**Kick-off memo: wearable cyborg-arm water blaster with gripper claws**

A toy brand that sells through the large retail chains wants a hand-worn blaster for children of eight and up. It squirts water and picks things up, all on one fist. It is sold as a kit that the child builds at home with one cross-head screwdriver. They will take 50,000 a year and reopen the price every spring. This is a middle-priced toy, so cost counts in every piece.

What it must do:
- Fire, and work the claws, with the fingers of the wearing hand. No batteries. Normal effort stays under 30 N a control; a hard squeeze of 50 N breaks nothing.
- Throw water 5 m, and deliver 120 ml a filling, with the palm down or the handle upright. Something at the front should move with every shot.
- Lift 50 g: an empty 66 mm drinks can, or a ball up to 100 mm.
- Park the claws behind the fist, and bring them forward by themselves within a second at a finger's signal. It must be possible to block the claws' control.
- Reach at least 500 mm across for show, yet be no wider than 400 mm when gripping.
- Suit left- and right-handed children, with hands up to 80 mm across the knuckles.
- Weigh under 550 g dry.
- Take bottles with a 28-400 neck, and let the bottle's angle change by at least 20 degrees to clear the forearm.

It will be used outdoors, wet, and left lying about. EN 71 applies.

We have a toolroom, moulding presses, a small machine shop and a packing line. Suppliers nearby offer sheet metal, die casting, wire forming, rubber, turned parts, extrusion, blow moulding, die cutting, printing and electronics.

The designer's answer:

**What the fingers give and what the toy asks**

A 50 g can weighs 0.5 N. Held between two claws at a friction of 0.5, it needs 0.5 N a claw. A 5 m throw needs at least √(5 × 9.81) = 7 m/s without drag, so I aim for 9 m/s. The 50 N squeeze sizes the gears, the trigger and the pump.

**Fitting it round a fist**

1. **A cross handle with the blaster over the back of the hand.** The grip is 92 mm long between its end barrels, and the struts to the base stand 98 mm apart inside, so an 80 mm hand fits. The bottle leans back over the forearm. Ahead of the fist, its 160 g of water would pull the wrist down.

2. **Arms that fold at an elbow.** Rigid arms can't be both over 500 mm and under 400 mm across. With 88 degrees of elbow the toy is 343 mm wide when gripping and 555 mm unfolded. A sprung button latches the folded arm, and a lever locks it unfolded. A post on the unfolded elbow then bars the claw drive, so the links can't be driven into each other.

**Claws that close through a turning shoulder**

3. **Parallel links.** A jaw fixed to one swinging link would turn through the same 90 degrees as the link. Two link pairs, 60 mm between pins, keep the jaws parallel, from 130 mm at the tips to about 2 mm.

4. **Racks on the swing axis.** Cords would twist as the arm swings, and can only pull. Each rack ends in ring-shaped teeth, round which the shoulder turns while its pinion stays in mesh. One centre gear drives both racks equally and oppositely. Its 8-tooth layer takes the button and its 10-tooth layers the racks, all of module 1.25. So 12.6 mm of button gives 15.7 mm of rack and 90 degrees at a 20-tooth pinion of module 1.

5. **Two return springs of 0.65 mm wire.** They push with 14 N released and 19 N pressed. With the toy pointing down, a 40 g claw on a 60 mm link asks for about 6 N at the button for both arms, so they reopen the claws with friction to spare.

**Parking the arms**

6. **A torsion spring and a sprung lever for each arm.** The lever drops into a notch at the front, and into a deeper one at the back. There its nose reaches 21.1 mm from the swing's axis, behind a wall that starts at 19.8 mm, so it hooks 1.3 mm deep; a wall from 20.3 mm would leave it only 0.8 mm. A cam on the rack lifts it from the rear notch in the first 4 mm of the button's stroke, so the claw button is also the release. A bolt under the thumb blocks the rack at that end of the handle, and with it the button. The handle has a place for the bolt at both ends, as with only one a right-handed child would find it under the little finger.

| Motion | Needed | Available |
|---|---|---|
| Claws on a can | 0.5 N a claw: 7 N, plus 17 N of springs, at the button | 30 N |
| Arm from behind, palm down | about 41 N mm | 92 N mm at the back, 57 upright |
| Trigger at 9 m/s | about 20 N | 30 N |

**Water from one finger**

7. **A pump stroke for each shot.** A pressurised tank needs the other hand to pump it, and makes the bottle a pressure vessel. Here the bore is 15 mm and the stroke 12 mm: 177 mm² × 12 mm = 2.1 ml. Through a 1 mm nozzle in 0.3 s that is 9 m/s.

8. **Trigger, link and rocker.** The trigger's 17 degrees move the link by about 6 mm, and the rocker doubles that. Without it, the same shot would need a 22 mm bore, and the pump would stand ahead of the trigger. At 0.6 bar the piston needs 11 N for water, up to 15 N for its spring and 2 N for its seal. The levers multiply the finger's force by 1.38, which gives the 20 N above.

9. **The squeeze behind a blocked nozzle.** It comes with the piston at rest, where the levers give 1.3 and the spring takes 7 N: 50 × 1.3 − 7 = 58 N on the piston, or 3.3 bar. That puts less than 2 MPa in the cylinder's wall. The link carries most at the end of the pull, about 150 N. Each of its stubs takes half of that 1.5 mm from its root, about 12 MPa.

10. **A drum that steps 30 degrees a shot.** A pawl shares the trigger's bar and is moved by a post on the link. Its finger runs between two rows of 12 wedges, so pull and return both turn the drum the same way, and the pawl needs no spring.

11. **Three check valves with the same insides.** Inlet, outlet and air valve share poppet, washer and spring. The squeezed EPDM washer is both seat and seal.

12. **Bottle and hoses.** The bottle stands neck down in a 28-400 socket and comes off in three quarters of a turn. An ordinary neck is only about 10 mm long. With a gasket of 3 mm the socket would take in 16 mm, and the rim wouldn't reach, so the gasket is 9.4 mm high: 16 − 6.4 = 9.6 mm. A curved dip tube reaches the bottle's low shoulder with the palm down, and with the handle upright as long as the thumb is up. The water nipple lies off the middle, so the left hand's tube is 49 mm long and the right hand's 41 mm. The holder tilts by 25 degrees, with three clicks. Silicone tubes of 4 × 2.5 mm, 130, 100 and 70 mm long, have slack for the tilt and the rocking pump; a pushed-on collar clamps each end.

**Making it at 50,000 a year**

- *ABS, injection moulded:* shells, arms, base, trigger, drum and nose. Walls are mostly 1.5 to 1.8 mm, with 0.6 to 1 degree of draft. Most pieces need no slide.
- *Acetal, injection moulded:* gears, cross pins, pawl and hairpin spring, which slide or flex against ABS.
- *Clear PP, injection moulded:* pump cylinder and air valve body.
- *PET, blown:* the bottle, with a 0.7 mm wall.
- *EPDM:* washers die-cut from sheet; gasket and piston seal compression moulded.
- *Foam:* self-adhesive pads, die-cut.
- *Stainless wire:* the coiled springs, because they get wet.
- *Bought:* hoses, a dip tube for each hand, 29 screws of 2.3 × 8 and four washer-head screws of 2.6 × 8.

**Order of assembly**

1. Lay both racks, with sleeves and torsion springs, in the lower handle half. Add centre gear, thumb lock, button slider and swing levers. Close with four screws.
2. Set the thumb lock, then snap the button and its springs onto the slider.
3. Close each shoulder round the handle's flange. A lug on the pinion times it to the rack.
4. Add carriers, idlers, links and truss, then the jaws with strips and pads.
5. On the bench, build valves, pump, bottle holder, drum and nose, and push the hoses onto the nipples that will be hidden.
6. Turn the trigger onto the base's bar. Fit struts, wrist rest, holder, air valve, drum with pawl, pump, nose and rocker.
7. Screw the blaster to the handle from the palm side, and screw in the bottle.

For service, the bottle unscrews by hand, the arms and handle open with the same screwdriver, and a pin through the air valve's knob frees a stuck poppet.

**Check against the brief**

- Width when gripping, 400 mm at most: met, 343 mm.
- Reach, 500 mm: met, 555 mm.
- Hand, 80 mm: met, 92 mm of grip.
- Can and 100 mm ball: the opening is met, 130 mm; grip on 50 g to be tested.
- Effort under 30 N: about 24 N for the claws before friction and 20 N for the trigger; to be tested. If friction adds more than 6 N at the claws' button, its return springs must be softer.
- 50 N squeeze: to be tested. At 3.3 bar the water pushes on a valve washer with 16 N, against about 15 N of clamping, so a valve will weep. The washers need more squeeze, and the cap loops that hold it must be worked out.
- 5 m throw: to be tested.
- 120 ml: palm down, about 139 ml estimated, to be tested. Handle upright with the thumb up: the dip tube's mouth lies 21 mm below the bottle's axis, and what is lower stays behind, 280 mm² × 57 mm = 16 ml. That leaves 160 − 16 = 144 ml, estimated, to be tested. With its mouth on the thumb's side most of the water would stay behind, so each hand has its own tube in the kit, at the cost of shots with the thumb down.
- Movement with each shot: met, 30 degrees of drum.
- Claws forward in a second: about 0.2 s without friction; to be tested.
- Blocking the claws: met by the thumb lock, whose foot stands 2.5 mm in the rack's way.
- Bottle tilt, 20 degrees: met, 25 degrees. Neck 28-400: not shown. The socket takes in 9.6 mm of a neck about 10 mm long. That leaves only 0.4 mm to spare, so the gasket's height must be worked out for the shortest neck the standard allows, and the seal on bought bottles is to be tested.
- Mass under 550 g: estimated at about 460 g; to be weighed.
- Left- and right-handed: met. The base takes the pump on either side, and the handle takes the thumb lock at either end; turned over, it blocks a stop on the left rack. The pawl is handed, so the kit includes a mirrored one. The water nipple doesn't change sides, so the feed tube's slack in the right-handed build is to be tested.
- One screwdriver: met. The racks can still be laid in a tooth out, so the instructions must have the child compare both arms.
- No batteries: met. EN 71: to be tested.
- Outdoors, wet and left lying about: open. The coiled springs are stainless, but ordinary ABS, PP and acetal turn brittle in sunlight, so UV-stabilised grades must be chosen and weathered.
- Cost: not costed. 71 injection-moulded shapes, with the mirrored pawl, and two compression-moulded ones are a heavy tooling bill, so small ones should share moulds. Piece price and tooling must be worked out before any mould is ordered.

Weak spots: the elbow latches hold only about 10 N at a claw's tip, so the toy must not be lifted by an arm. Children will do it, so the latches must hold a full toy that is snatched up; their width has to be worked out, since the lever's nose ends 0.5 mm from the pinion and can't go deeper. The rear swing catch hooks only 1.3 mm deep, and a hard knock could still free it and fling a claw at a face, so its hold against knocks must be tested before the release. The washer-head screws are zinc-plated steel and may rust in time, so they must become stainless before the release, and the 29 others must be ordered in stainless too.

I have yet to draw the stronger elbow latches into the model that follows, and they hold up its release.

design.py (build123d, millimetres) builds the pieces and their assembly, and ends with product, the parts list, where each made piece names the folder of its shop programs. Its other words: bodies: what moves as one, the first standing still; joins: how the copies of a body hold; joints: a tree, each at 0 in the pose drawn; stops: copies that meet at the end of a range; loops: pins that close a linkage; couples: gears, screws, belts and cables; followers: pushed along until they touch; springs: their two ends; order: each copy with the way it comes from, and how far; show: about six seconds of the product at work; stands: false if it is held, hung or bolted down; mounted: what a wall, door or bench holds; comes_out: pulls right out; along: threaded on before the wire is fixed; pushed: stays until it is moved on; slings: cloth or cord fast to two bodies; bends: pressed aside as the other moves; limbs: a latch, tab or flap that bends as part of its piece; yearly: how many are made in a year; spec: the ratings, loads, sizes and flows of such a product; drives: what moves each axis; tools: tool points with their payload. Part 1 of 4:

FILE: design.py
import functools
import itertools
import math

from build123d import *

# Sizes count from the middle of the handle: X along the jet, Y along the handle (left is +Y), Z away from the back of the hand.
# HELD stands the toy with the handle upright and the left hand's thumb down; to fire so, the child holds it thumb up.
HELD = Pos(0, 0, 171.5) * Rot(90, 0, 0)
LEFT, RIGHT, TOP, BOTTOM = 1, -1, 1, -1

# Mouldings
WALL, THIN_WALL = 1.8, 1.5
RIB = 1.3
DRAFT = 1
FIT_DRAFT = 0.6  # ribs, bores and running faces
SHUT_DRAFT = 4  # where steel shuts on steel
PLAY = 0.3  # on the diameter of a pivot
SLIP = 0.1  # on the diameter of a peg that only locates
BARB = 0.5  # how far a snap stands over its edge

# Thread-forming screws
SCREW_D, SCREW_L, SCREW_HEAD = 2.3, 8, 4.4
PILOT, PILOT_DEEP, THROUGH, SUNK = 1.8, 7.5, 2.6, 4.9
BOSS, SUNK_BOSS, SUNK_FLOOR = 4.8, 7.2, 2
WIDE_D, WIDE_HEAD, WIDE_PILOT = 2.6, 8, 2

# Gears: the arms' are of module 1 and 20 degrees, the handle's, which bear the whole squeeze, of module 1.25 and 25 degrees
MODULE, PRESSURE, BACKLASH = 1, 20, 0.12
DRIVE_MODULE, DRIVE_PRESSURE, BUTTON_SHIFT = 1.25, 25, 0.25
BUTTON_TEETH, RACK_TEETH, PINION_TEETH, ROOT_TEETH, IDLER_TEETH = 8, 10, 20, 11, 12
BUTTON_R, RACK_R = BUTTON_TEETH * DRIVE_MODULE / 2, RACK_TEETH * DRIVE_MODULE / 2
RING_R = 3  # pitch radius of a rack's ring teeth
RACK_Z, BUTTON_Z = {LEFT: (-2.5, 1.4), RIGHT: (-6.6, -2.7)}, (1.7, 8.1)  # the three layers of the centre gear
AXLE, GEAR_JOURNAL, GEAR_END, JOURNAL_PLAY = 4, 5.4, 11.2, 0.2

# Ranges
GRIP_RANGE, SWING_RANGE, ELBOW_RANGE, TILT_RANGE = 90, 180, 88, 25
RACK_STROKE = math.radians(GRIP_RANGE) * PINION_TEETH * MODULE / 2
BUTTON_STROKE = RACK_STROKE * BUTTON_R / RACK_R
SWING_LEVER_RANGE, ELBOW_BUTTON_RANGE, LOCK_STROKE = 9, 8, 3
ELBOW_LEVER_RANGE, TRIGGER_RANGE = (0, 12), (-13, 4)

# Handle
GRIP_ROWS = [(0, -31, 13.5), (12, -29, 13.3), (24, -23.5, 12.8), (34, -17, 12.3), (42, -12.8, 12), (47, -11.5, 11.8)]  # y, back of the dome, height
GRIP_FRONT, GRIP_END, GRIP_PIN_Y = 11, 46, 35
BARREL_R, FLANGE_R, FLANGE_Y = 14, 19, (82, 84)
BOX_FRONT, BOX_HALF, BOX_HIGH = 37, 24, 10.2
HANDLE_SCREWS = [(-17, 16), (-17, -16), (9.6, 53), (9.6, -53)]
BRACKET_Y, FOOT_X, FOOT_Z = 54, -16, 8
BEARING_Y, STOP_WEBS = (58, 60), (72, 76, 80)  # webs in the barrel
BUTTON_HALF, BUTTON_HIGH, BUTTON_FRONT = 21.9, 8.2, 49.6  # fully pressed, it lies flush with the box
BUTTON_BACK = GRIP_FRONT + BUTTON_STROKE + 0.1
BUTTON_SPRING_Y, BUTTON_SEAT, SLIDER_PEG_Y, SLIDER_END = 14.3, GRIP_FRONT - 0.6, 4, 39
SLIDER_Z, SLIDER_T, SLIDER_HALF, SLIDER_STOP, TONGUE_X, TONGUE_HALF = 4.7, 2.8, 8.1, 8.6, (26.5, 36), 2.5
LOCK_Y, LOCK_W, LOCK_H, LOCK_ROOM, LOCK_HEAD, LOCK_TOE = -36, 5, 3, (-11.5, -6.5), -23.5, -4.2
LOCK_LEAF, LOCK_CLICK, LOCK_BUMP = -21, -12, 0.55  # its detent: the leaf's root, and the place and height of its bump
RACK_HALF, SHANK_W, SHANK_H, SHANK_Y, RISER_Y = 9, 7.4, 3, 26.5, (30.4, 33.2)
CAM_DEEP, CAM_Y = 2, (37.5, 45, 51)  # the notch in a rack's shank: foot and head of its ramp, and its end
SLEEVE_Y, SLEEVE_HEAD, SLEEVE_D, SLEEVE_BORE = 57, (86.4, 89.2), 12, 8.2
COIL_R, COIL_WIRE, COIL_PITCH, COIL_TURN, COIL_LEG, COIL_Y, COIL_FREE = 7.5, 0.9, 1.15, 2134, 8.5, 61.3, -60
SWING_PIVOT, SWING_SPRING_Y, SWING_PAD_X, SWING_NOSE, SWING_HALF = (-18.5, 62.5), 71, -22, (16.9, 19.1), 2.1
GUIDE_Y, REAR_CATCH_R = (76.3, 79.2), 19.8  # the gussets beside a swing lever's nose, and the wall behind which it holds the arm at the back
SMALL_PIN, EAR_Z = 3, 2.4  # pin and inner face of the latches' ears

# Shoulder and elbow
BAND_R, BAND_Y, LIP_R = 22, (79.5, 91), 16.9
REAR_ROOT, FRONT_ROOT = (13, 102), (32, 89)
GEARBOX_R, GEARBOX_HIGH, GEARBOX_END, RACK_TIP = 13.3, 9.3, 111, 113.5
CONE_END, CONE_FRONT, CONE_WALL = 103, 9, 1.5  # the cone from the band to the gearbox
SHOULDER_SCREWS = [(-23.6, 86.5), (24.2, 85)]
JOURNAL, REAR_SHAFT, FRONT_SHAFT, KEY_W = 10.6, 7, 6, 4.4
STOP_KEY = (-30, 24)  # bearing and width of the elbow's stop key
KEY_WAY = (STOP_KEY[0] - STOP_KEY[1] / 2 - 0.3, STOP_KEY[0] + STOP_KEY[1] / 2 + ELBOW_RANGE + 0.3)
PINION_HALF, PINION_WEB, PINION_GROOVE = 3, 1, (5, 7.2)
INTERLOCK = (-3.4, 0, RACK_TIP + 0.25, RACK_TIP + 4.5)  # where the carrier's post stands when the arm is unfolded
CARRIER_D, CARRIER_Z, JOURNAL_END = 21, (9.6, 11.6), (3.3, 5)  # its plate, and the ends of its rear and front bush
ELBOW_BUTTON, LATCH_ANGLE, ELBOW_HEAD = (32, 77), 53, (16, -8)
ELBOW_LEVER, LEVER_NOSE_ANGLE, LEVER_SPRING = (29.5, 111), -8, (31.2, 101)
CARRIER_SCREW, HAIRPIN_PEGS = (42.8, 101), [(46, 90), (50, 101)]
HAIRPIN_LEAF = [(55.5, 90), (55.5, 82), (45, 76.1)]  # its bend, and its tip, which bears behind the button's neck
LATCH_SPRING_L, CATCH_POST = 8, (7.5, 12.3)  # the catch's ends count from the button's pivot

# Links, truss and jaws
LINK_L, LINK_ANGLE = 60, 4
GEAR_Z, LINK_HIGH, LINK_LOW, LINK_DEEP, LINK_JOIN = (11.9, 14.7), 26, 18, 6, 8
ROOT_D, END_PIN, TRUSS_HIGH = 13.2, 4.4, 8
REAR_LINK = [(-4.5, 0), (5.3, 0), (5.3, 10, 3), (4.3, 15, 3), (4.3, 24, 3), (5.3, 28, 3), (5.3, 65.3, 5), (-4.5, 65.3, 4), (-9.5, 57, 5), (-11.5, 40, 8),
             (-14, 27, 2.5), (-4.5, 13, 5)]
REAR_WINDOW = [(0.6, 17.5, 0.6), (0.6, 54, 1.5), (-4, 54, 1.5), (-5.6, 40, 8), (-7.8, 28.5, 2)]
FRONT_LINK = [(-3.7, 0), (3.7, 0), (3.7, 40, 3), (0, 46.5, 2), (5, 63, 3.4), (-2.4, 65, 3.4), (-8, 45, 2), (-3.7, 38, 3)]
REAR_SLOPE, FRONT_SLOPE = (31, 48), (16, 31)
REAR_BOSS, FRONT_BOSS = (-9, 52), (0, 34.5)
JAW_ROOT, JAW_EYE, EYE_PIN = (57, 116), (14, 9), 5.6
JAW_FACE, JAW_HIGH, LATTICE_T, BEAM_HIGH, EYE_HIGH = -45.7, 19, 2.6, 16, 5
PAD_ROOT = JAW_HIGH - LATTICE_T + 0.4  # where the pad's rib leaves the lattice
TOOTH_X, TOOTH_PITCH, TOOTH_COUNT, TOOTH_HIGH = 25.3, 7.1, 6, 2.7
JAW_PEGS, STRIP_PEGS, STRIP_Z, PEG = [(30, 0), (58, -25)], [(-13, -42.6), (13, -42.6)], (2.7, 5.5), 2.4
STRIP_X = TOOTH_X + 2 * TOOTH_PITCH
JAW_PAD, WRIST_PAD = (44, 9, 3, 1), (64, 15, 2, 3.5)  # long, wide, thick, corner

# Base and brackets
DECK_Z, DECK_UNDER, SKIRT_Z, FIELD_Z = 63, 60.4, 52, 62
CHEEK_Y, STRUT_Y, PRONG_Y = (21.4, 23.6), (27.8, 29.5), 53  # the pawl stands between cheek and strut, the trigger between strut and prong
WING_ACROSS = [(66, 57), (58, 63), (52, 64.5), (34, 70.5), (26.5, 75, 10), (21, 85), (20, 85), (20, 73), (9, DECK_Z)]  # y, z of the skin
WING_ALONG = [(-80, DECK_Z), (-58, DECK_Z), (-36, 72.5), (-15, 73.8), (-2, 82), (16.5, 82), (18.5, 73), (27, 64), (36, 58)]  # x, z
UNDER_ACROSS = [(66, 54.6), (57.2, 61.2), (51.4, 62.7), (33.2, 68.7), (25, 73.8), (23, 73), (9.8, 61)]  # the same of its inside
UNDER_ALONG = [(-80, DECK_UNDER), (-59, DECK_UNDER), (-35.5, 70.6), (-14, 72), (-10, 75), (16, 75), (21, 57)]
WING_FRONT = [(17.6, 76), (22.5, 58)]  # the facet behind trigger and pawl
FIELD_X, FIELD_HALF, FIELD_RIB = (-19, 12), 11.1, (0.9, 1.5)  # the sunk field for the pump's mount; half width and height of its middle rib
REAR_PIN, FRONT_BAR, BAR_D = (-52, 58), (30, 56), 5
BAR_FLAT, TRIGGER_TURN, ROCKER_TURN = 3.8, 40, -55  # trigger and rocker pass the bars' flats when turned so far out of their range
HORN_SCREW, DECK_SCREW_X, MOUNT_SCREW = (-63, 27.5), -17, (-3, 6)
BRIDGE_X, BRIDGE_Z, BRIDGE_R, BRIDGE_HOLE = (2, 17), 76, 23.8, (8.5, 10.5)
FRONT_WALL = (65.3, 67.9)
BRACKET_SCREW, BRACKET_DEEP = (-18, 42), (5, 6)
HOOK_X, HOOK_W, HOOK_Z = (-10.2, 1), 3.6, 7.2
KNOB_D, KNOB_L = 13, 10.5
REST_Z = (43, 47)
POST_AT, POST_D, POST_END, STALK_Y = (-77, 88.5), 4.6, 50.5, (35, 37.4)  # the post beside the bottle
DECK_RIBS, DECK_RIB_Z, MOUNT_SEAT = (-7.2, 1.5, 12.8), 53, DECK_UNDER - 1.2  # under the pump's field

# Pump
PUMP_Y, PUMP_Z, TRUNNION_X, TRUNNION_D = -39, 101, 26, 4
TRIGGER_TOP, ROCKER_MID, PISTON_PIN, LINK_PIN = (41, 75), (-37, 78), (-30, 101), 4.6
FORK_GAP, FORK_HALF, PIN_TIP = 3.3, 5.6, 3.2  # inner and outer faces of the forks on the rocker, and the square end of their pins
TRIGGER_BACK, TRIGGER_HEAD, TRIGGER_WEB = 24.5, 30.5, 45.4  # its rear edge at the pivot and at the top, and the back of its web
HEAD_HALF, HEAD_TOP, BLADE_Y = (6.2, 9.2), 80, (10.9, 14.7)  # inner and outer faces of the trigger's head, its roof, and the faces of its blades
YOKE_Y, STUB_END = (9.4, 11.2), 6.7  # the link's front fork, and the ends of its two stubs
SEAT_HOOK, GROOVE_FOOT = 0.7, 1  # the trigger's grooves stand so far ahead of the stubs' bores, and end so far under their axis
BORE, CYLINDER_D, CYLINDER_BACK, BORE_END = 15, 18.4, -7, 20.5
ROD_D, SPRING_SEAT, SEAL_T, CAP_CATCH = 4.4, -22.5, 1.2, 2.6
ROD_TIP, ROD_NECK, SPRING_SPIGOT = 3.4, 6, 7.8
CAP_RELIEF, CAP_RELIEF_SPAN = 0.35, 80  # room in the cap's bore, between the barbs, for the cylinder to go oval as it snaps in
MOUNT_DEEP, MOUNT_ARM, MOUNT_HEAD, MOUNT_JOIN = 11, 9.6, 15, (28, 88)  # half widths of leg, arm and head
MOUNT_GAP, MOUNT_POCKET = 5.6, (8, 12.8)
SEAL_COLLAR, SEAL_NECK, SEAL_LIP, SEAL_WAIST = 4.6, 3.8, 0.35, -1.3  # radii on the piston, the lips' reach into the bore, and their middle
HOSE_D, HOSE_BORE, FERRULE_D, FERRULE_L = 4, 2.5, 6.6, 7
NIPPLE_D, NIPPLE_BARB, NIPPLE_BORE, NIPPLE_L = 3.4, 3.8, 1.45, 6  # for 4 x 2.5 tube
OUTLET_END = 11  # the root of the cylinder's outlet nipple, from its trunnions

# Check valves; along the flow, sizes count from the washer's face
VALVE_BORE, VALVE_D, VALVE_DEEP, VALVE_LIFT, POPPET_D, POPPET_BACK = 7, 9.4, 7.2, 1, 5.6, 2.2
WASHER, WASHER_SQUEEZE = (9, 3.2, 2), 0.4  # outside, hole, thick; 50 Shore A
RIM_LAND, RIM_BEVEL = VALVE_BORE / 2 + 0.4, 0.7  # a chamber meets its washer with a narrow land, so 15 N seal it
CAP_TOP, LOOP_CATCH, LOOP_END, LOOP_T, LOOP_HALF, CATCH_HALF = -3.6, 4.2, 5.6, 1.25, 3.6, 2
INLET_Z, OUTLET_X, AIR_Z = 116, 94.5, 108
AIR_SEAT, AIR_HOOK = AIR_Z - VALVE_DEEP - 1.5, 3.7

# Drum and nose
JET_Z, JET_D, NOZZLE_X = 80, 1, 112
DRUM_R, DRUM_X, RING_X, FLUTES, SPINDLE = 20, (33, 59.8), 18, 7, 7
FLUTE_DEEP, FLUTE_RIB, DRUM_HUB = 1.3, 0.25, 6  # the depths of a flute, and of the rib along its middle
WEDGES, WEDGE_R, WEDGE_HALF, WEDGE_SLANT = 12, (17.4, 20.2), 2.1, 50  # the ring's teeth in each of its two rows
TRACK_X, DRUM_TURN = (RING_X + DRUM_X[0]) / 2, 195  # where the rows' tips meet, and how far the drum stands turned
FINGER_R, FINGER_BEARING, FINGER_HALF, FINGER_END = 26, 95.5, (2, 2.3), 17.8  # the pawl's finger: from the pivot, half long and high, from the jet
PAWL_Y, RING_HUB = (23.9, 27.5), RING_X - 0.55  # the ring bears on the bridge by its hub
PLATE_X, HOOD_X, FLANGE_X = 63.2, (60.3, 69.3), 69.3
NOSE_SCREW, NOSE_SEAT = (17, -12), 68.8
HUB_X, LUG_X, CLAW_X = (OUTLET_X + LOOP_END + 0.1, 103.5), (94.5, 106), 96
SLOT_R, SLOT_HALF = (6.6, 8.1, 9.2), (2.5, 1.4)  # a claw's T-slot: floor, under and over the lips; foot and neck
SEGMENT_X, SEGMENT_R, FIN_HALF, LEDGE_HALF = (75.5, 83), (13.8, 18), 2, 4.8
SEGMENT_CATCH, TENON_R, TENON_HALF, TENON_T = 70.2, (14.7, 17.1), 3.5, 0.9  # the ring's snaps, inside the ledges
HOOD_TOP, HOOD_UNDER = 21.2, 19.4
SIGHT_FOOT = (64.7, 67.35)

# Bottle; along its axis, sizes count from the holder's pivot
TILT_PIVOT, TILT, TILT_EAR = (-23, 80), 31, (21.7, 24.4)
TILT_NECK, TILT_PIN, TILT_JOURNAL, TILT_END, PILOT_FLOOR = 8, 5.6, 8.6, 24.6, 17  # the bosses seat on the trunnions' ends, and leave the ears free
PIVOT_D, PIVOT_L, PIVOT_FLOOR = 11, 5, 1.4
CLICK_TOOTH, CLICK_DEEP, CLICK_LEAF, CLICK_T = (-15.6, -17), 1, (-30, -13), 1.8  # the tilt's detent
BOTTLE_R, BOTTLE_WALL, BOTTLE_END, RIM_Z = 31, 0.7, 85, 2.4  # 160 ml fill it to its shoulder
BAND = (37, 55, 4)  # the recessed band: its two edges and their jog
NECK_R, THREAD_R, THREAD_PITCH, THREAD_Z, THREAD_TURNS = 12.5, 13.7, 4.23, 5.1, (-45, 405)  # neck finish SPI 28-400
THREAD_FLANK, THREAD_HALF, UNSCREW = 0.62, 7.5, 270  # the holder's two lengths of thread, and the turn that frees the bottle
GASKET, GASKET_SQUEEZE = (26.6, 19, 9.4), 0.6  # outside, hole, high: it reaches up to ordinary necks, which are only 10 mm long
GASKET_SPIGOT = (19.6, 3)  # outside, high
HOLDER_FLOOR = RIM_Z - GASKET[2] + GASKET_SQUEEZE
HOLDER_TOP, HOLDER_RING, HOLDER_R, COLLAR_R, RING_OUT = 12, 8.5, 16.6, 20, 20.8
COLLAR_LIP = 0.4  # how far each lip of the collar's seats closes over a trunnion
WATER_PORT, AIR_PORT = (-4.5, -4.5), (-3, 6)  # the water leaves at the neck's low side
# The left hand's dip tube: its straights, radius and angle, bearing, and socket; the right hand's has (13.5, 14), (12, 65) and 240
DIP_RUN, DIP_BEND, DIP_BEARING, DIP_SOCKET = (13.5, 19.6), (12, 75), 111, (6.3, 6)

# Compression springs: wire, outside, active coils, free length, fitted length
BUTTON_SPRING = (0.65, 8, 22, 77, BUTTON_FRONT - WALL - BUTTON_SEAT)
LATCH_SPRING = (0.35, 4, 6, 11.5, LATCH_SPRING_L)
PISTON_SPRING = (0.8, 9.8, 8, 35, CYLINDER_BACK - WALL - SPRING_SEAT)
VALVE_SPRING = (0.2, 4.2, 5, 6, VALVE_DEEP - POPPET_BACK)

ALONG_X = Plane.YZ  # plans in (Y, Z), heights along +X
ALONG_Y = Plane((0, 0, 0), x_dir=(1, 0, 0), z_dir=(0, 1, 0))  # plans in (X, -Z), heights along +Y
SIDE = Plane.XZ  # plans in (X, Z), heights along -Y


# ---- Sketches

def polar(r, angle, about=(0, 0)):
    return (about[0] + r * math.cos(math.radians(angle)), about[1] + r * math.sin(math.radians(angle)))


def turned(points, angle, to=(0, 0)):
    """Corners turned about the origin, then moved."""
    c, s = math.cos(math.radians(angle)), math.sin(math.radians(angle))
    return [(to[0] + x * c - y * s, to[1] + x * s + y * c, *rest) for x, y, *rest in points]


def both_sides(points):
    """Corners of one half, completed across the first axis."""
    return [*points, *((x, -y, *rest) for x, y, *rest in reversed(points) if y)]


def left_and_right(points):
    """Corners of one half, completed across the second axis."""
    return [*points, *((-x, y, *rest) for x, y, *rest in reversed(points) if x)]


def outline(points):
    """A face from corners (x, y) or (x, y, radius)."""
    if not isinstance(points, list):
        return points
    ring = list(points)
    if sum(a[0] * b[1] - a[1] * b[0] for a, b in zip(ring, ring[1:] + ring[:1])) < 0:
        ring.reverse()
    turns = []
    for before, here, after in zip(ring[-1:] + ring[:-1], ring, ring[1:] + ring[:1]):
        p, radius = Vector(*here[:2]), here[2] if len(here) > 2 else 0
        a, b = Vector(*before[:2]) - p, Vector(*after[:2]) - p
        half = math.radians(a.get_angle(b)) / 2
        run = min(radius / math.tan(half), *(v.length * (0.48 if len(o) > 2 and o[2] else 0.9) for v, o in ((a, before), (b, after))))
        a, b = a.normalized(), b.normalized()
        turns.append([p + a * run, p + (a + b).normalized() * (run * (1 - math.sin(half)) / math.cos(half)), p + b * run] if run > 0.01 else [p])
    arcs = [Edge.make_three_point_arc(*t) for t in turns if len(t) == 3]
    return Face(Wire([*arcs, *(Edge.make_line(a[-1], b[0]) for a, b in zip(turns, turns[1:] + turns[:1]))]))


def rect(x0, x1, y0, y1, radius=0):
    return [(x0, y0, radius), (x1, y0, radius), (x1, y1, radius), (x0, y1, radius)]


def strip(a, b, width):
    """A straight bar from a to b."""
    return turned(rect(0, math.dist(a, b), -width / 2, width / 2), math.degrees(math.atan2(b[1] - a[1], b[0] - a[0])), a)


def stroke(points, width, radius=0):
    """A band of even width along a bent line."""
    line, edges = [Vector(*p) for p in points], ([], [])
    ways = [(b - a).normalized() for a, b in zip(line, line[1:])]
    for p, u, v in zip(line, ways[:1] + ways, ways + ways[-1:]):
        across = Vector(-(u.Y + v.Y), u.X + v.X) * (width / 2 / (1 + u.dot(v)))
        bend = u.cross(v).Z
        for edge, way in zip(edges, (1, -1)):
            edge.append(((p + across * way).X, (p + across * way).Y, max(radius - way * math.copysign(width / 2, bend), 0) if radius and bend else 0))
    return edges[0] + edges[1][::-1]


def disc(at, d):
    return Face(Wire.make_circle(d / 2, Plane((*at, 0))))


def sector(r0, r1, start, end, about=(0, 0)):
    arc = lambda r: Edge.make_three_point_arc(*(polar(r, a, about) for a in (start, (start + end) / 2, end)))
    face = Face(Wire([arc(r1), arc(r0), *(Edge.make_line(polar(r0, a, about), polar(r1, a, about)) for a in (start, end))]))
    return face if face.normal_at().Z > 0 else -face


def union(*plans, less=()):
    face = outline(plans[0]).fuse(*map(outline, plans[1:])) if plans[1:] else outline(plans[0])
    return (face.cut(*map(outline, less)) if less else face).clean().faces()[0]


def gear(teeth, first=0, module=MODULE, pressure=PRESSURE, shift=0):
    """An involute spur gear with a tooth at the bearing first; the handle's have full round roots."""
    pitch_r, angle, step = teeth * module / 2, math.radians(pressure), 360 / teeth
    base, tip, root = pitch_r * math.cos(angle), pitch_r + (0.9 + shift) * module, pitch_r - (1.2 - shift) * module
    thick = module * (math.pi / 2 + 2 * shift * math.tan(angle)) - BACKLASH
    involute = lambda r: math.tan(math.acos(base / r)) - math.acos(base / r)
    half = lambda r: math.degrees(thick / (2 * pitch_r) + involute(pitch_r) - involute(r))
    flank = lambda at, way: [polar(r, at + way * half(r)) for r in (base, (2 * base + tip) / 3 if shift else (base + tip) / 2, tip)]
    edges = []
    for at in (first + step * k for k in range(teeth)):
        rising, falling, following = flank(at, -1), flank(at, 1), flank(at + step, -1)
        edges += [Edge.make_three_point_arc(*rising), Edge.make_line(rising[2], falling[2]), Edge.make_three_point_arc(*falling[::-1])]
        if module == DRIVE_MODULE:
            edges.append(Edge.make_three_point_arc(falling[0], polar(root, at + step / 2), following[0]))
        else:
            floor = [falling[0], polar(root, at + half(base)), polar(root, at + step - half(base)), following[0]]
            edges += [Edge.make_line(a, b) for a, b in zip(floor, floor[1:])]
    return Face(Wire(edges))


def rack(first, last, module=MODULE, pressure=PRESSURE, addendum=0.85):
    """Rack teeth as (along, above the pitch line), with a gap at 0."""
    pitch, root, tip = math.pi * module, -1.15 * module, addendum * module
    half = lambda high: (pitch / 2 - BACKLASH) / 2 - high * math.tan(math.radians(pressure))
    return [((k + 0.5) * pitch + way * half(high), high) for k in range(first, last) for way, high in ((-1, root), (-1, tip), (1, tip), (1, root))]


def drive_rack(first, last):
    return rack(first, last, DRIVE_MODULE, DRIVE_PRESSURE, 0.95)


# ---- Features

def slab(plan, z0, z1, lean=DRAFT, edge=0, blend=0, at=Plane.XY):
    """A plan extruded from z0, where it is true, to z1, with its sides drafted by lean; edge chamfers the far end and blend rounds it."""
    way = 1 if z1 > z0 else -1
    solid = extrude(outline(plan).moved(Pos(0, 0, z0)), amount=abs(z1 - z0), dir=(0, 0, way), mode=Mode.PRIVATE).solid()
    if lean:
        solid = solid.draft([f for f in solid.faces() if abs(f.normal_at().Z) < 0.5], Plane((0, 0, z0), z_dir=(0, 0, way)), lean)
    if edge or blend:
        far = min(solid.faces(), key=lambda f: abs(f.center().Z - z1)).edges()
        solid = solid.chamfer(edge, None, far) if edge else solid.fillet(blend, far)
    return solid.moved(at.location)


def across(profile, half=200, at=SIDE):
    """A side view extruded both ways."""
    return slab(profile, -half, half, 0, at=at)


def within(solid, *limits):
    """What of a solid lies inside all the limits."""
    for limit in limits:
        solid = Compound(solid.intersect(limit).solids())
    return solid


def pad(plan, z0, z1, lean=DRAFT, clip=None, **more):
    solid = slab(plan, z0, z1, lean, **more)
    add(within(solid, clip) if clip else solid)


def pocket(plan, z0, z1, lean=DRAFT, clip=None, **more):
    solid = slab(plan, z0, z1, lean, **more)
    add(within(solid, clip) if clip else solid, mode=Mode.SUBTRACT)


def boss(centre, d, z0, z1, lean=FIT_DRAFT, **more):
    pad(disc(centre, d), z0, z1, lean, **more)


def hole(centre, d, z0, z1, lean=FIT_DRAFT, **more):
    pocket(disc(centre, d), z0, z1, lean, **more)


def cylinder_y(d, y0, y1, centre=(0, 0), edge=0):
    """A round bar along Y about (X, Z)."""
    return slab(disc(centre, d), -y0, -y1, 0, edge=edge, at=SIDE)


def half_round(r, y0, y1):
    """The upper half of a disc on the handle's axis, with drafted faces."""
    return within(slab(rect(-r - 2, r + 2, y0, y1), 0, r + 1, FIT_DRAFT), cylinder_y(2 * r, y0 - 1, y1 + 1))


def spun(profile):
    """A profile (r, z) revolved about Z."""
    return revolve(outline(profile).moved(SIDE.location), Axis.Z, mode=Mode.PRIVATE).solid()


def screw_boss(centre, level, roof, face=0, clip=None):
    """One half of a screwed joint that meets the other at face: the top one has the pilot, the bottom one sinks the head."""
    boss(centre, BOSS if level == TOP else SUNK_BOSS, face * level, roof, -FIT_DRAFT, clip=clip)


def screw_hole(centre, level, face=0):
    if level == TOP:
        hole(centre, PILOT, face, face + PILOT_DEEP, 0)
    else:
        hole(centre, THROUGH, -face, SUNK_FLOOR - face, 0)
        hole(centre, SUNK, SUNK_FLOOR - face, 30, -FIT_DRAFT)


def hand(side, level=TOP):
    """Mirrors the left top piece that was built into the one asked for."""
    if level == BOTTOM:
        mirror(about=Plane.XY, mode=Mode.REPLACE)
    if side == RIGHT:
        mirror(about=Plane.XZ, mode=Mode.REPLACE)


def nipple():
    """A barbed hose nipple along +Z, without its bore."""
    r, barb = NIPPLE_D / 2, NIPPLE_BARB / 2
    return spun([(0, 0), (r + 0.03, 0), (r, 2.9), (barb, 3.2), (r, NIPPLE_L - 0.4), (r - 0.35, NIPPLE_L), (0, NIPPLE_L)])


def nipple_bore(deep):
    """Its bore, which widens from the tip to so far behind its root."""
    return slab(disc((0, 0), NIPPLE_BORE), NIPPLE_L, -deep, -FIT_DRAFT)


def keyhole(centre, bearing):
    """A bore on one of the base's bars, with a slot that passes the bar only across its flats."""
    return union(disc(centre, BAR_D + PLAY), turned(rect(0, 9, -BAR_FLAT / 2 - 0.1, BAR_FLAT / 2 + 0.1), bearing, centre))


def split_tip(d, barb_d, neck, at=Location()):
    """Barbs at the end of a pin along +Z, and the slit that lets them close."""
    barb = spun([(0, neck), (barb_d / 2, neck), (barb_d / 2, neck + 0.5), (d / 2 - 0.2, neck + 2), (0, neck + 2)])
    add(within(barb, slab(rect(-1.1, 1.1, -5, 5), 0, neck + 3, 0)).moved(at))
    add(across(rect(-0.5, 0.5, neck - 5.6, neck + 3, 0.45), 5, ALONG_X).moved(at), mode=Mode.SUBTRACT)


def latch_barbs(at=Location()):
    """Two barbs on a valve's chamber about Z, for its cap's loops."""
    r = VALVE_D / 2 + 0.1
    barb = [(r - 0.8, LOOP_CATCH - 3.2), (r - 0.3, LOOP_CATCH - 3.2), (r + BARB, LOOP_CATCH - 1.2), (r + BARB, LOOP_CATCH), (r - 0.8, LOOP_CATCH)]
    add([across([(way * x, z) for x, z in barb], CATCH_HALF).moved(at) for way in (1, -1)])


def loop_windows():
    """What the cavity forms through a cap: the windows in its two loops."""
    r, half = VALVE_D / 2 + 0.1, CATCH_HALF + 0.1
    return [slab(rect(way * (r - 0.05), way * (r + LOOP_T + 0.05), -half, half), LOOP_CATCH, -9, 1 - SHUT_DRAFT) for way in (1, -1)]


# ---- Handle

@functools.cache
def grip(inset):
    """The domed grip, or the room inside it; the front wall, which seats the springs, is thicker than the dome."""
    def section(y, back, high):
        back, high, front, corner = back + inset, high - inset, GRIP_FRONT - inset * WALL / THIN_WALL, 6.5 - inset
        lean = math.tan(math.radians(DRAFT))
        crown, shoulder = (-1, high), (front - lean * (high - corner), high - corner)
        edges = [Edge.make_line((back, -1), (back, 0)), Edge.make_bezier((back, 0), (back, high), crown, weights=[1, math.sqrt(0.5), 1]),
                 Edge.make_line(crown, (front - corner, high)),
                 Edge.make_bezier((front - corner, high), (front - lean * high, high), shoulder, weights=[1, math.sqrt(0.5), 1]),
                 Edge.make_line(shoulder, (front + lean, -1)), Edge.make_line((front + lean, -1), (back, -1))]
        return Face(Wire(edges)).moved(SIDE.offset(-y).location)
    rows = [(-y, back, high) for y, back, high in GRIP_ROWS[:0:-1]] + GRIP_ROWS
    whole = loft([section(*row) for row in rows], mode=Mode.PRIVATE).solid()
    return within(whole, slab(rect(-40, 20, -GRIP_END - 0.5 * (not inset), GRIP_END + 0.5 * (not inset)), 0, 20, FIT_DRAFT))


def lever_ways(level):
    """The room for a swing lever under the handle's ears and gussets, and the slot in which its tail reaches the rack."""
    bite, end = 0.4 - BARREL_R, SWING_SPRING_Y + 2.6 if level == TOP else 66.2  # the top half also makes room for the spring's seat
    tail = [(-24, 57.2), (-19.3, 57.4), (-17.6, 58.1), (FOOT_X, 58.1), (FOOT_X, BRACKET_Y), (-11.8, 49), (-9.6, 45.4), (-1.4, 45.4), (-1.4, 49), (-7.4, 57),
            (-7.4, 61), (-11, 64), (-11, end), (-24, end)]
    return [slab(tail, 0, EAR_Z, 0), slab(rect(-20, bite, *GUIDE_Y), 0, SWING_HALF + 0.15, 0)]


def handle_reliefs(level):
    """What the core forms through the walls: the mouths of barrels and box, the thumb lock's slot, and the levers' ways."""
    room, box_in = BARREL_R - WALL, BOX_HALF - WALL
    end = [half_round(room, BEARING_Y[1], FLANGE_Y[1] + 2), half_round(room, GRIP_END + WALL, BEARING_Y[0]), *lever_ways(level)]
    if level == TOP:
        end.append(slab(disc((FOOT_X, BRACKET_Y), SUNK + 0.2), 0, FOOT_Z - SUNK_FLOOR, FIT_DRAFT))
    return [*end, *(solid.mirror(Plane.XZ) for solid in end), slab(rect(GRIP_FRONT, BOX_FRONT + 6, -box_in, box_in), 0, BOX_HIGH - WALL + 0.1, FIT_DRAFT),
            slab(rect(-20, -4, LOCK_Y - LOCK_W / 2, LOCK_Y + LOCK_W / 2), 0, LOCK_H / 2 + 0.15, 0)]


def handle_half(level):
    reliefs, box_in, inside = handle_reliefs(level), BOX_HALF - WALL, grip(THIN_WALL / 2)
    rack_top, gear_top = (RACK_Z[LEFT][1] + 0.2, BUTTON_Z[1] + 0.2) if level == TOP else (0.15 - RACK_Z[RIGHT][0],) * 2
    shank = lambda y0, y1: rect(-SHANK_W / 2 - 0.2, SHANK_W / 2 + 0.2, y0, y1)
    with BuildPart() as end:  # one barrel, with flange, webs and ears
        skin = half_round(BARREL_R, GRIP_END, FLANGE_Y[1] - 0.6)
        add([skin, half_round(FLANGE_R, *FLANGE_Y)])
        pad(rect(FOOT_X - 4.5, -8, BRACKET_Y - 4.5, BRACKET_Y + 4.5, 3.5), 0, FOOT_Z)
        pad([(-10, 56), (-17, 56), (SWING_PIVOT[0] - 3.4, 60.5, 3), (SWING_PIVOT[0] - 3.4, SWING_PIVOT[1] + 3.4, 3), (-10, SWING_PIVOT[1] + 3.4)], EAR_Z,
            4.8, 0)
        pad(rect(-19.2, -8, *GUIDE_Y), SWING_HALF + 0.15, 11, FIT_DRAFT, clip=across([(-20, 0), (-20, 5.1), (-8, 11), (-8, 0)]))  # takes the latch's load
        for way in (1, -1):
            boss((way * 6.6, 67.5), 2.4, 11, 13.6, 0, blend=0.8)
        add([*reliefs[:4], cylinder_y(SLEEVE_D - 0.2, BEARING_Y[0] - 1, BEARING_Y[1] + 1)], mode=Mode.SUBTRACT)
        hole(SWING_PIVOT, SMALL_PIN + PLAY, EAR_Z, 5, 0)
        if level == TOP:
            pocket(rect(-3.2, 1.2, BRACKET_Y - 3.2, BRACKET_Y + 0.2), BARREL_R + 1, BARREL_R - WALL - 1.5, 0)  # takes the bracket's tab
            hole((FOOT_X, BRACKET_Y), THROUGH, FOOT_Z - SUNK_FLOOR, FOOT_Z, 0)
            add(reliefs[4], mode=Mode.SUBTRACT)
        else:
            for y in STOP_WEBS:  # the swing's stop at both ends
                add(within(slab(rect(-13, 13, y, y + WALL), 1.26, 13, -FIT_DRAFT), skin).cut(cylinder_y(SLEEVE_D + 1, y - 1, y + 3)))
            for x0, x1, top in ((COIL_R + COIL_WIRE / 2, 13, 3.5), (COIL_R - 1.8, COIL_R - COIL_WIRE / 2 - 0.05, 6)):  # a slot for the torsion spring's fixed leg
                pad(rect(x0, x1, BEARING_Y[1] - 0.5, COIL_Y + 1.2), top, 12, -FIT_DRAFT, clip=skin)
            hole((FOOT_X, BRACKET_Y), SUNK + 0.2, 0, BARREL_R, -FIT_DRAFT)
            pad(rect(-BARREL_R, WALL - BARREL_R, 66.3, SWING_SPRING_Y + 2.5), 0, 0.1 - EAR_Z, 0)  # a whole seat and peg keep the lever's spring in the open half
            boss((SWING_SPRING_Y, 0), 2.8, 1 - BARREL_R, -BARREL_R - 1.6, 0, edge=0.4, at=ALONG_X)
        add(slab(rect(-4.5, 4.5, 63, 78, 0.8), 10, BARREL_R + 1, 0).cut(cylinder_y(2 * BARREL_R - 1.2, 60, 80)), mode=Mode.SUBTRACT)  # sunk panel
    with BuildPart() as half:
        add(grip(0))
        pad(rect(GRIP_FRONT - 4, BOX_FRONT, -BOX_HALF, BOX_HALF), 0, BOX_HIGH)
        for way in (1, -1):
            pad(rect(BOX_FRONT - 1, BOX_FRONT + 5, way * (box_in - 0.1), way * (BOX_HALF - 0.1)), 0, 3, 0)
            pad(rect(GRIP_FRONT - 1, GRIP_FRONT + 0.3, way * GRIP_PIN_Y - 2.4, way * GRIP_PIN_Y + 2.4), 0, 2.4)  # a pin on its foot
            add(slab(disc((way * GRIP_PIN_Y, 0), 3.6), GRIP_FRONT + 0.1, GRIP_FRONT + 4, 0, edge=0.5, at=ALONG_X) & slab(rect(0, 30, -50, 50), 0, 5, 0))
        if level == TOP:
            hole((0, 0), 5, 15, GRIP_ROWS[0][2] - 0.4, 0)
        else:  # a raised disc with a crease to each side, and three studs on the box
            for way in (1, -1):
                add(slab(stroke([(2, way * 7), (-2.5, way * 19), (-13, way * 26)], 1.6, 14), 5, 15, 0).cut(grip(0.5)), mode=Mode.SUBTRACT)
                boss((14.6, way * 7), 6, BOX_HIGH - 1, BOX_HIGH + 0.6, 0, edge=0.3)
                hole((14.6, way * 7), 2, BOX_HIGH + 1, BOX_HIGH - 0.2, 0)
            boss((0, 0), 15.4, 12, 14.2, 0, blend=0.6)
            boss((18.5, 0), 4, BOX_HIGH - 1, BOX_HIGH + 0.6, 0, edge=0.3)
        add([grip(THIN_WALL), reliefs[-2]], mode=Mode.SUBTRACT)
        add([end.part, end.part.mirror(Plane.XZ)])
        add([reliefs[2], reliefs[2].mirror(Plane.XZ)], mode=Mode.SUBTRACT)
        for way in (1, -1):
            pocket(shank(way * (GRIP_END - 1), way * (GRIP_END + 3)), 0, SHANK_H / 2 + 0.15, 0)
            pocket(rect(BUTTON_SEAT, GRIP_FRONT + 1, way * BUTTON_SPRING_Y - 4.2, way * BUTTON_SPRING_Y + 4.2), 0, 4.15, FIT_DRAFT)  # seats a spring
            pad(rect(-32, GRIP_FRONT - 1, way * (SLIDER_HALF + 0.2), way * (SLIDER_HALF + 0.2 + RIB)), 0, 15, -FIT_DRAFT, clip=inside)  # guides racks and slider
            for y in (LOCK_Y, -LOCK_Y):  # guides the thumb lock, at the left hand's end or the right hand's
                pad(rect(-19, -SHANK_W / 2 - 0.4, y + way * LOCK_W / 2, y + way * (LOCK_W / 2 + RIB)), 0, 15, -FIT_DRAFT, clip=inside)
        pocket(rect(-RACK_HALF - 0.2, RACK_HALF + 0.2, -12, 12), 0, rack_top, FIT_DRAFT)
        boss((0, 0), GEAR_JOURNAL + 3, gear_top, 15, -FIT_DRAFT, clip=inside)
        hole((0, 0), GEAR_JOURNAL + JOURNAL_PLAY, gear_top, GEAR_END + 0.4)
        if level == TOP:
            pad(rect(SLIDER_STOP, GRIP_FRONT - 1, -SLIDER_HALF - 0.6, -6), 6, 15, 0, clip=inside)  # stops the slider's lug
            pocket(rect(8, GRIP_FRONT + 1, -SLIDER_HALF - 0.2, SLIDER_HALF + 0.2), 0, SLIDER_Z + SLIDER_T / 2 + 0.2, FIT_DRAFT)
            pocket(rect(6, GRIP_FRONT + 1, 3.7, SLIDER_HALF + 0.2), 0, gear_top, FIT_DRAFT)  # passes the slider's teeth
            pocket(shank(GRIP_END - 1, GRIP_END + 3), 0, 4.9, FIT_DRAFT)  # passes the left rack's stop
        else:
            pocket(shank(-GRIP_END + 1, -GRIP_END - 3), 0, rack_top, FIT_DRAFT)  # passes the right rack's riser
            pad(rect(-RACK_HALF - 0.2 - RIB, -RACK_HALF - 0.2, -9, 9), 0, 15, -FIT_DRAFT, clip=inside)  # backs its teeth
        for way in (1, -1):
            pocket(rect(*LOCK_ROOM, way * (LOCK_Y - LOCK_W), way * LOCK_Y), 0, LOCK_H / 2 + 0.15, 0)
            for x in (LOCK_CLICK, LOCK_CLICK + LOCK_STROKE):
                notch = left_and_right([(1.4, way * -0.55), (0, way * (LOCK_BUMP - 0.1))])
                pocket(turned(notch, 0, (x, way * (LOCK_Y + LOCK_W / 2))), 0, LOCK_H / 2 + 0.15, 0)
        add([reliefs[-1], reliefs[-1].mirror(Plane.XZ)], mode=Mode.SUBTRACT)
        for at in HANDLE_SCREWS:
            barrel = abs(at[1]) > GRIP_END
            screw_boss(at, level, 15, clip=cylinder_y(2 * BARREL_R - 1, -60, 60) if barrel else inside)
            screw_hole(at, level)
        hand(LEFT, level)
    return half.part


def make_handle_top():
    return handle_half(TOP)


def make_handle_bottom():
    return handle_half(BOTTOM)


def button_window(out=BUTTON_HIGH + 1):
    """Takes the barb on the slider's tongue."""
    return slab(rect(TONGUE_X[0] - 0.1, TONGUE_X[0] + 3, -TONGUE_HALF - 0.2, TONGUE_HALF + 0.2), BUTTON_HIGH - 2, out, 0)


def make_grip_button():
    """Is pushed into the closed handle's box, over its two springs, until the slider's tongue snaps into it."""
    with BuildPart() as button:
        pad(rect(-BUTTON_HALF, BUTTON_HALF, -BUTTON_HIGH, BUTTON_HIGH, 2), BUTTON_BACK, BUTTON_FRONT, FIT_DRAFT, blend=1.6, at=ALONG_X)
        pocket(rect(-BUTTON_HALF + 1.5, BUTTON_HALF - 1.5, -BUTTON_HIGH + 1.5, BUTTON_HIGH - 1.5, 0.8), BUTTON_BACK, BUTTON_FRONT - WALL, FIT_DRAFT, blend=0.5,
               at=ALONG_X)
        for way in (1, -1):
            cross = union(*(turned(rect(-3.1, 3.1, -0.8, 0.8), angle, (way * BUTTON_SPRING_Y, 0)) for angle in (45, 135)))
            pad(cross, BUTTON_FRONT - WALL, BUTTON_BACK + 0.5, 0.55, at=ALONG_X)  # guides a spring
            boss((way * SLIDER_PEG_Y, SLIDER_Z), 5, SLIDER_END, BUTTON_FRONT - 1, -FIT_DRAFT, at=ALONG_X)
            hole((way * SLIDER_PEG_Y, SLIDER_Z), PEG + SLIP, SLIDER_END, SLIDER_END + 6.4, at=ALONG_X)
        add(button_window(), mode=Mode.SUBTRACT)
    return button.part


def make_button_slider():
    """The button pushes on its end, and draws it back by the barb on its tongue, until its lug meets the handle's front wall."""
    line, face, half, (free, root) = BUTTON_R + BUTTON_SHIFT * DRIVE_MODULE, SLIDER_T / 2, SLIDER_HALF, TONGUE_X
    low, high = (z - SLIDER_Z for z in BUTTON_Z)
    teeth, barb = [(s, line - h) for s, h in drive_rack(-1, 4)[::-1]], BUTTON_HIGH - 1.5 + 0.6 - SLIDER_Z
    floor = teeth[0][1]
    with BuildPart() as slider:
        pad([(-8.6, -half, 6), (22.5, -half, 1), (22.5, half, 1), (-8.6, half, 3)], low, face, 0)
        pad(rect(22, SLIDER_END, -6, 6), -face, face, 0)
        pad(rect(-4.5, 20.5, 4, half), face, high, FIT_DRAFT)
        pad(rect(SLIDER_STOP - 4, SLIDER_STOP, -half, -6.7), face, face + 1.6, 0)  # lug
        for z0, z1, lean in ((face, low, 0), (face, high + 1, -FIT_DRAFT)):
            pocket([(-6.8, -6.7, 4), (20.5, -6.7, 1), (20.5, floor), *teeth, (-6.8, floor)], z0, z1, lean)
        pocket(rect(free - 1, root, -TONGUE_HALF - 0.9, TONGUE_HALF + 0.9), -face, face, 0)
        add(across([(free, -0.1), (root + 1, -0.1), (root + 1, face), (free + 2.7, face), (free + 0.5, barb), (free, barb)], TONGUE_HALF))
        for way in (1, -1):
            boss((way * SLIDER_PEG_Y, 0), PEG - SLIP, SLIDER_END, SLIDER_END + 5, 0, edge=0.4, at=ALONG_X)
    return slider.part


def make_centre_gear():
    """Two layers of the large wheel run in the racks, the small one in the button's slider; a journal runs in each half of the handle."""
    low, step, high = RACK_Z[RIGHT][0], RACK_Z[LEFT][1], BUTTON_Z[1]
    with BuildPart() as wheel:
        pad(gear(RACK_TEETH, 0, DRIVE_MODULE, DRIVE_PRESSURE), low, step, 0)
        pad(gear(BUTTON_TEETH, 90, DRIVE_MODULE, DRIVE_PRESSURE, BUTTON_SHIFT), step, high, 0)
        for face, end in ((low, -GEAR_END), (high, GEAR_END)):
            boss((0, 0), GEAR_JOURNAL, face, end, edge=0.4)
        hole((0, 0), 2.8, GEAR_END, 1.4 - GEAR_END, 0.55)
    return wheel.part


def rack_bar(side):
    """A toothed loop round the centre gear, a flat shank with a cam for the swing lever, and ring teeth about which the shoulder swings."""
    (low, high), edge, (foot, head, end) = RACK_Z[side], SHANK_W / 2, CAM_Y
    teeth, rings = [(RACK_R - h, s) for s, h in drive_rack(-5, 1)], [(RING_R + h, REAR_ROOT[1] + s) for s, h in rack(-7, 2)]
    floor, lean, tip, root = teeth[0][0], 0 if side == LEFT else FIT_DRAFT, RING_R + 0.85, RING_R - 1.15
    with BuildPart() as bar:
        pad(union(rect(-RACK_HALF, RACK_HALF, -26, 12.5, 2.5), rect(-edge, edge, 10, SHANK_Y + 3 if side == LEFT else RISER_Y[1]),
                  less=[[(-floor, -24.2, 1), (floor, -24.2), *teeth, (floor, 8.4), (-floor, 8.4, 1)]]), high, low, lean)
        if side == RIGHT:
            pad(rect(-edge, edge, *RISER_Y), high, -SHANK_H / 2, 0)  # climbs to the shank; the thumb lock bars its way
        pad(rect(-edge, edge, SHANK_Y if side == LEFT else RISER_Y[0], rings[1][1] + 0.4), -SHANK_H / 2, SHANK_H / 2, 0)
        if side == LEFT:
            pad(rect(-edge, edge, *RISER_Y), SHANK_H / 2, 4.6, FIT_DRAFT)  # a stop, which the thumb lock bars in the right-handed build
        pocket([(-side * x, y) for x, y in ((edge, foot), (edge - CAM_DEEP, head), (edge - CAM_DEEP, end), (edge, end + CAM_DEEP))], -2, 2, 0)
        add(spun([(0, rings[0][1]), *rings, (root, GEARBOX_END - 2.2), (tip, GEARBOX_END - 1.5), (tip, GEARBOX_END - 0.6), (RING_R, GEARBOX_END),
                  (RING_R, RACK_TIP - 0.3), (RING_R - 0.3, RACK_TIP), (0, RACK_TIP)]).moved(ALONG_Y.location))
    return bar.part


def make_left_rack():
    return rack_bar(LEFT)


def make_right_rack():
    return rack_bar(RIGHT)


def make_thumb_lock():
    """A bolt whose foot slides in front of the right rack's riser; a leaf on its side clicks into a notch at each end.
    For the right hand it is turned over, and goes into the handle's other end."""
    half, face, toe, wing = LOCK_W / 2 - 0.1, LOCK_H / 2, LOCK_TOE, LOCK_ROOM[1] - LOCK_STROKE
    head, tip, leaf = LOCK_HEAD, LOCK_CLICK + 1, half - 1.15
    with BuildPart() as lock:
        pad([(head - 1, -half), (LOCK_ROOM[0], -half), (LOCK_ROOM[0], -3.8), (wing, -3.8), (wing, -half), (toe - LOCK_STROKE, -half), (toe - LOCK_STROKE, half),
             (LOCK_CLICK + 0.75, half), (LOCK_CLICK, half + LOCK_BUMP), (LOCK_CLICK - 0.75, half), (head - 1, half)], -face, face, 0)
        pocket([(LOCK_LEAF, leaf - 1, 0.4), (tip + 1, leaf - 1), (tip + 1, half + 1), (tip, half + 1), (tip, leaf), (LOCK_LEAF, leaf, 0.4)], -2, 2, 0)
        pad(rect(tip + 1, toe - LOCK_STROKE, -half, half), -face, -face - 0.3, 0)
        pad([(tip + 1, -half), (toe, -half), (toe, half - 0.4), (toe - 0.6, half), (tip + 1, half)], -face - 0.3, -4.8, FIT_DRAFT)
        for way in (1, -1):
            pad([(head, -6), (head, 6), (head - 2.5, 6, 1), (head - 3.5, 0, 12), (head - 2.5, -6, 1)], 0, way * 5, blend=0.7)
    return lock.part


def make_sleeve():
    """Turns with the shoulder, which shuts its head in: the swing's second bearing, its stop and its spring post."""
    post_r = math.hypot(COIL_R + COIL_WIRE / 2 + 1.15, 4.5)
    with BuildPart() as sleeve:
        boss((0, 0), SLEEVE_D, SLEEVE_HEAD[0], SLEEVE_Y, 0.55, edge=0.4, at=ALONG_Y)
        pad(rect(-12, 12, -8.2, 8.2, 2), *SLEEVE_HEAD, 0, edge=0.3, at=ALONG_Y)
        pad(rect(4.8, post_r + 1.4, -1.32, 1.32), SLEEVE_HEAD[0], 69.4, 0.55, at=ALONG_Y)  # meets the stop
        boss((post_r, 0), 2.3, 69.4, 66, at=ALONG_Y)
        for end, lean in ((SLEEVE_HEAD[1], 0), (SLEEVE_Y, -0.55)):
            hole((0, 0), SLEEVE_BORE, SLEEVE_HEAD[0], end, lean, at=ALONG_Y)
    return sleeve.part


def swing_spring(side):
    """Torsion spring, from the leg that bears on the handle to the leg that bears on the sleeve."""
    coil = Edge.make_helix(COIL_PITCH, COIL_PITCH * COIL_TURN / 360, COIL_R, lefthand=side == LEFT)
    path = [Edge.make_line(coil @ 0 - (coil % 0) * COIL_LEG, coil @ 0), *(coil.trim(k / 36, (k + 1) / 36) for k in range(36)),
            Edge.make_line(coil @ 1, coil @ 1 + (coil % 1) * COIL_LEG)]
    with BuildPart() as spring:
        with BuildSketch(Plane(path[0] @ 0, z_dir=path[0] % 0)):
            Circle(COIL_WIRE / 2)
        sweep(path=Wire(path))
    return spring.part


def make_left_swing_spring():
    return swing_spring(LEFT)


def make_right_swing_spring():
    return swing_spring(RIGHT)

def lever_cup(out=SWING_PIVOT[0] + 4):
    """The room behind a swing lever's pad, where its spring stands."""
    return slab(rect(SWING_SPRING_Y - 2.9, SWING_SPRING_Y + 2.9, -4.8, 4.8, 0.6), SWING_PAD_X, out, -FIT_DRAFT, at=ALONG_X)


def make_swing_lever():
    """Each arm's own sprung pawl. Pressed, its nose leaves the front notch in the shoulder's lip. Into the deeper rear notch it
    drops 6 degrees further, with its tail in the rack's cam, so that 4 mm of the button's stroke lift it out again."""
    (x, y), (inner, outer), back, cup_end = SWING_PIVOT, SWING_NOSE, SWING_PAD_X - 1.6, SWING_SPRING_Y + 4.3
    tail = [(x, 59.8), (-14, 58.6), (-12.4, 56), (-9.6, 51.5), (-7.2, 47.5), (-5.9, 42.4, 1.1), (-3.7, 42.4, 1.1), (-4.3, 47.5), (-5.9, 52), (-8.4, 57),
            (-10.2, 62), (-17, 65)]
    nose = [(x - 2.4, y), (x + 1.4, y), (x + 1.4, 77), (-inner, 77.5), (-inner, 81.3), (-outer, 81.3), (-outer, 78.6), (back + 1, 78.6), (back + 1, y + 5),
            (x - 2.4, y + 5)]
    with BuildPart() as lever:
        pad(union(disc(SWING_PIVOT, 5.6), tail, nose), -SWING_HALF, SWING_HALF, 0)
        for way in (1, -1):
            pad([(back, y + 4, 0.8), (x, y + 4), (x, cup_end), (SWING_PAD_X, cup_end), (SWING_PAD_X, 78.6), (back, 78.6, 0.8)], 0, way * 6.5, FIT_DRAFT, edge=0.4)
            boss(SWING_PIVOT, SMALL_PIN, way * SWING_HALF, way * 4.8, 0, edge=0.4)
        add(lever_cup(), mode=Mode.SUBTRACT)
        boss((SWING_SPRING_Y, 0), 2.8, SWING_PAD_X, SWING_PAD_X + 2, 0, edge=0.4, at=ALONG_X)
    return lever.part


def coil_spring(sizes):
    wire, outer, _, _, fitted = sizes
    return flat_ring(outer, outer - 2 * wire, fitted)


def make_button_spring():
    return coil_spring(BUTTON_SPRING)


def make_latch_spring():
    return coil_spring(LATCH_SPRING)


def make_piston_spring():
    return coil_spring(PISTON_SPRING)


def make_valve_spring():
    return coil_spring(VALVE_SPRING)


def tapping_screw(d, head, crown, high):
    with BuildPart() as screw:
        add(spun([(0, -SCREW_L), (0.1 * d, -SCREW_L), (d / 2, -SCREW_L + 0.8 * d), (d / 2, 0), (head / 2, 0), *crown, (0, high)]))
        for angle in (0, 90):
            pocket(turned(rect(-0.55 * d, 0.55 * d, -0.3, 0.3), angle), high, high - 1.1, 0)
    return screw.part


def make_screw():
    return tapping_screw(SCREW_D, SCREW_HEAD, [(SCREW_HEAD / 2, 1.1), (1.45, 1.9)], 1.9)


def make_wide_screw():
    return tapping_screw(WIDE_D, WIDE_HEAD, [(WIDE_HEAD / 2, 0.7), (2.4, 0.7), (2.4, 1.4), (1.6, 2.2)], 2.2)


# ---- Shoulder and elbow

IDLER_AT = tuple((a + b) / 2 for a, b in zip(REAR_ROOT, FRONT_ROOT))
ROOT_LINE = math.degrees(math.atan2(FRONT_ROOT[1] - REAR_ROOT[1], FRONT_ROOT[0] - REAR_ROOT[0]))
REAR_END, FRONT_END = (polar(LINK_L, 90 - LINK_ANGLE, root) for root in (REAR_ROOT, FRONT_ROOT))


def gearbox(less, start):
    return union(rect(-GEARBOX_HIGH + less, REAR_ROOT[0], start, GEARBOX_END - less), disc(REAR_ROOT, 2 * (GEARBOX_R - less)), less=[rect(-30, 40, 60, start)])


def shoulder_reliefs(level):
    """What the core forms through the walls: the lip's bore, the gearbox, the rack's way, the notches for both levers and the room under the button's ear."""
    notch = [(GEARBOX_R - 3, -0.9), (GEARBOX_R + 1, -1.95), (GEARBOX_R + 1, 2.3), (GEARBOX_R - 3, 2.3)]
    ramp = [*notch[:2], (GEARBOX_R + 0.3, 9), (GEARBOX_R - 1.8, 2.3), notch[3]]
    high, lip = SWING_HALF + 0.2, (BAND_Y[0] - 1, FLANGE_Y[0] - 0.15)
    rear = [(LIP_R - 4, 0), (BAND_R + 0.5, 0), (BAND_R + 0.5, high), *([(REAR_CATCH_R, high), polar(LIP_R - 0.1, 39)] if level == TOP else [(LIP_R - 4, high)])]
    return [half_round(LIP_R, BAND_Y[0] - 1, FLANGE_Y[0] + 1), slab(gearbox(1.7, BAND_Y[1] - 0.4), 0, GEARBOX_HIGH - 1.7),
            cylinder_y(2 * RING_R + 2.1, SLEEVE_HEAD[0], RACK_TIP + 1),
            slab(rect(-SWING_NOSE[1] - 0.03, -LIP_R + 1, *lip), 0, high, 0), slab(rear, -lip[0], -lip[1], 0, at=SIDE),
            *(slab(turned(plan, LEVER_NOSE_ANGLE + elbow, REAR_ROOT), 0, EAR_Z - 0.1, 3) for plan, elbow in ((ramp, 0), (notch, ELBOW_RANGE))),
            slab(union(rect(SHOULDER_SCREWS[1][0], 41, 69, 90), less=[disc(SHOULDER_SCREWS[1], SUNK_BOSS)]), 0, EAR_Z, 0)]


def shoulder_cone(less, plan):
    """The cone behind the gearbox, or the room inside it, over that plan."""
    r, y = BAND_R - 1.4 * less, BAND_Y[1] - 2
    cone = spun([(0, y), (r, y), (r - (CONE_END - y) * 0.95, CONE_END), (0, CONE_END)]).moved(ALONG_Y.location)
    return within(slab(plan, 0, BAND_R + 1, FIT_DRAFT), cone)
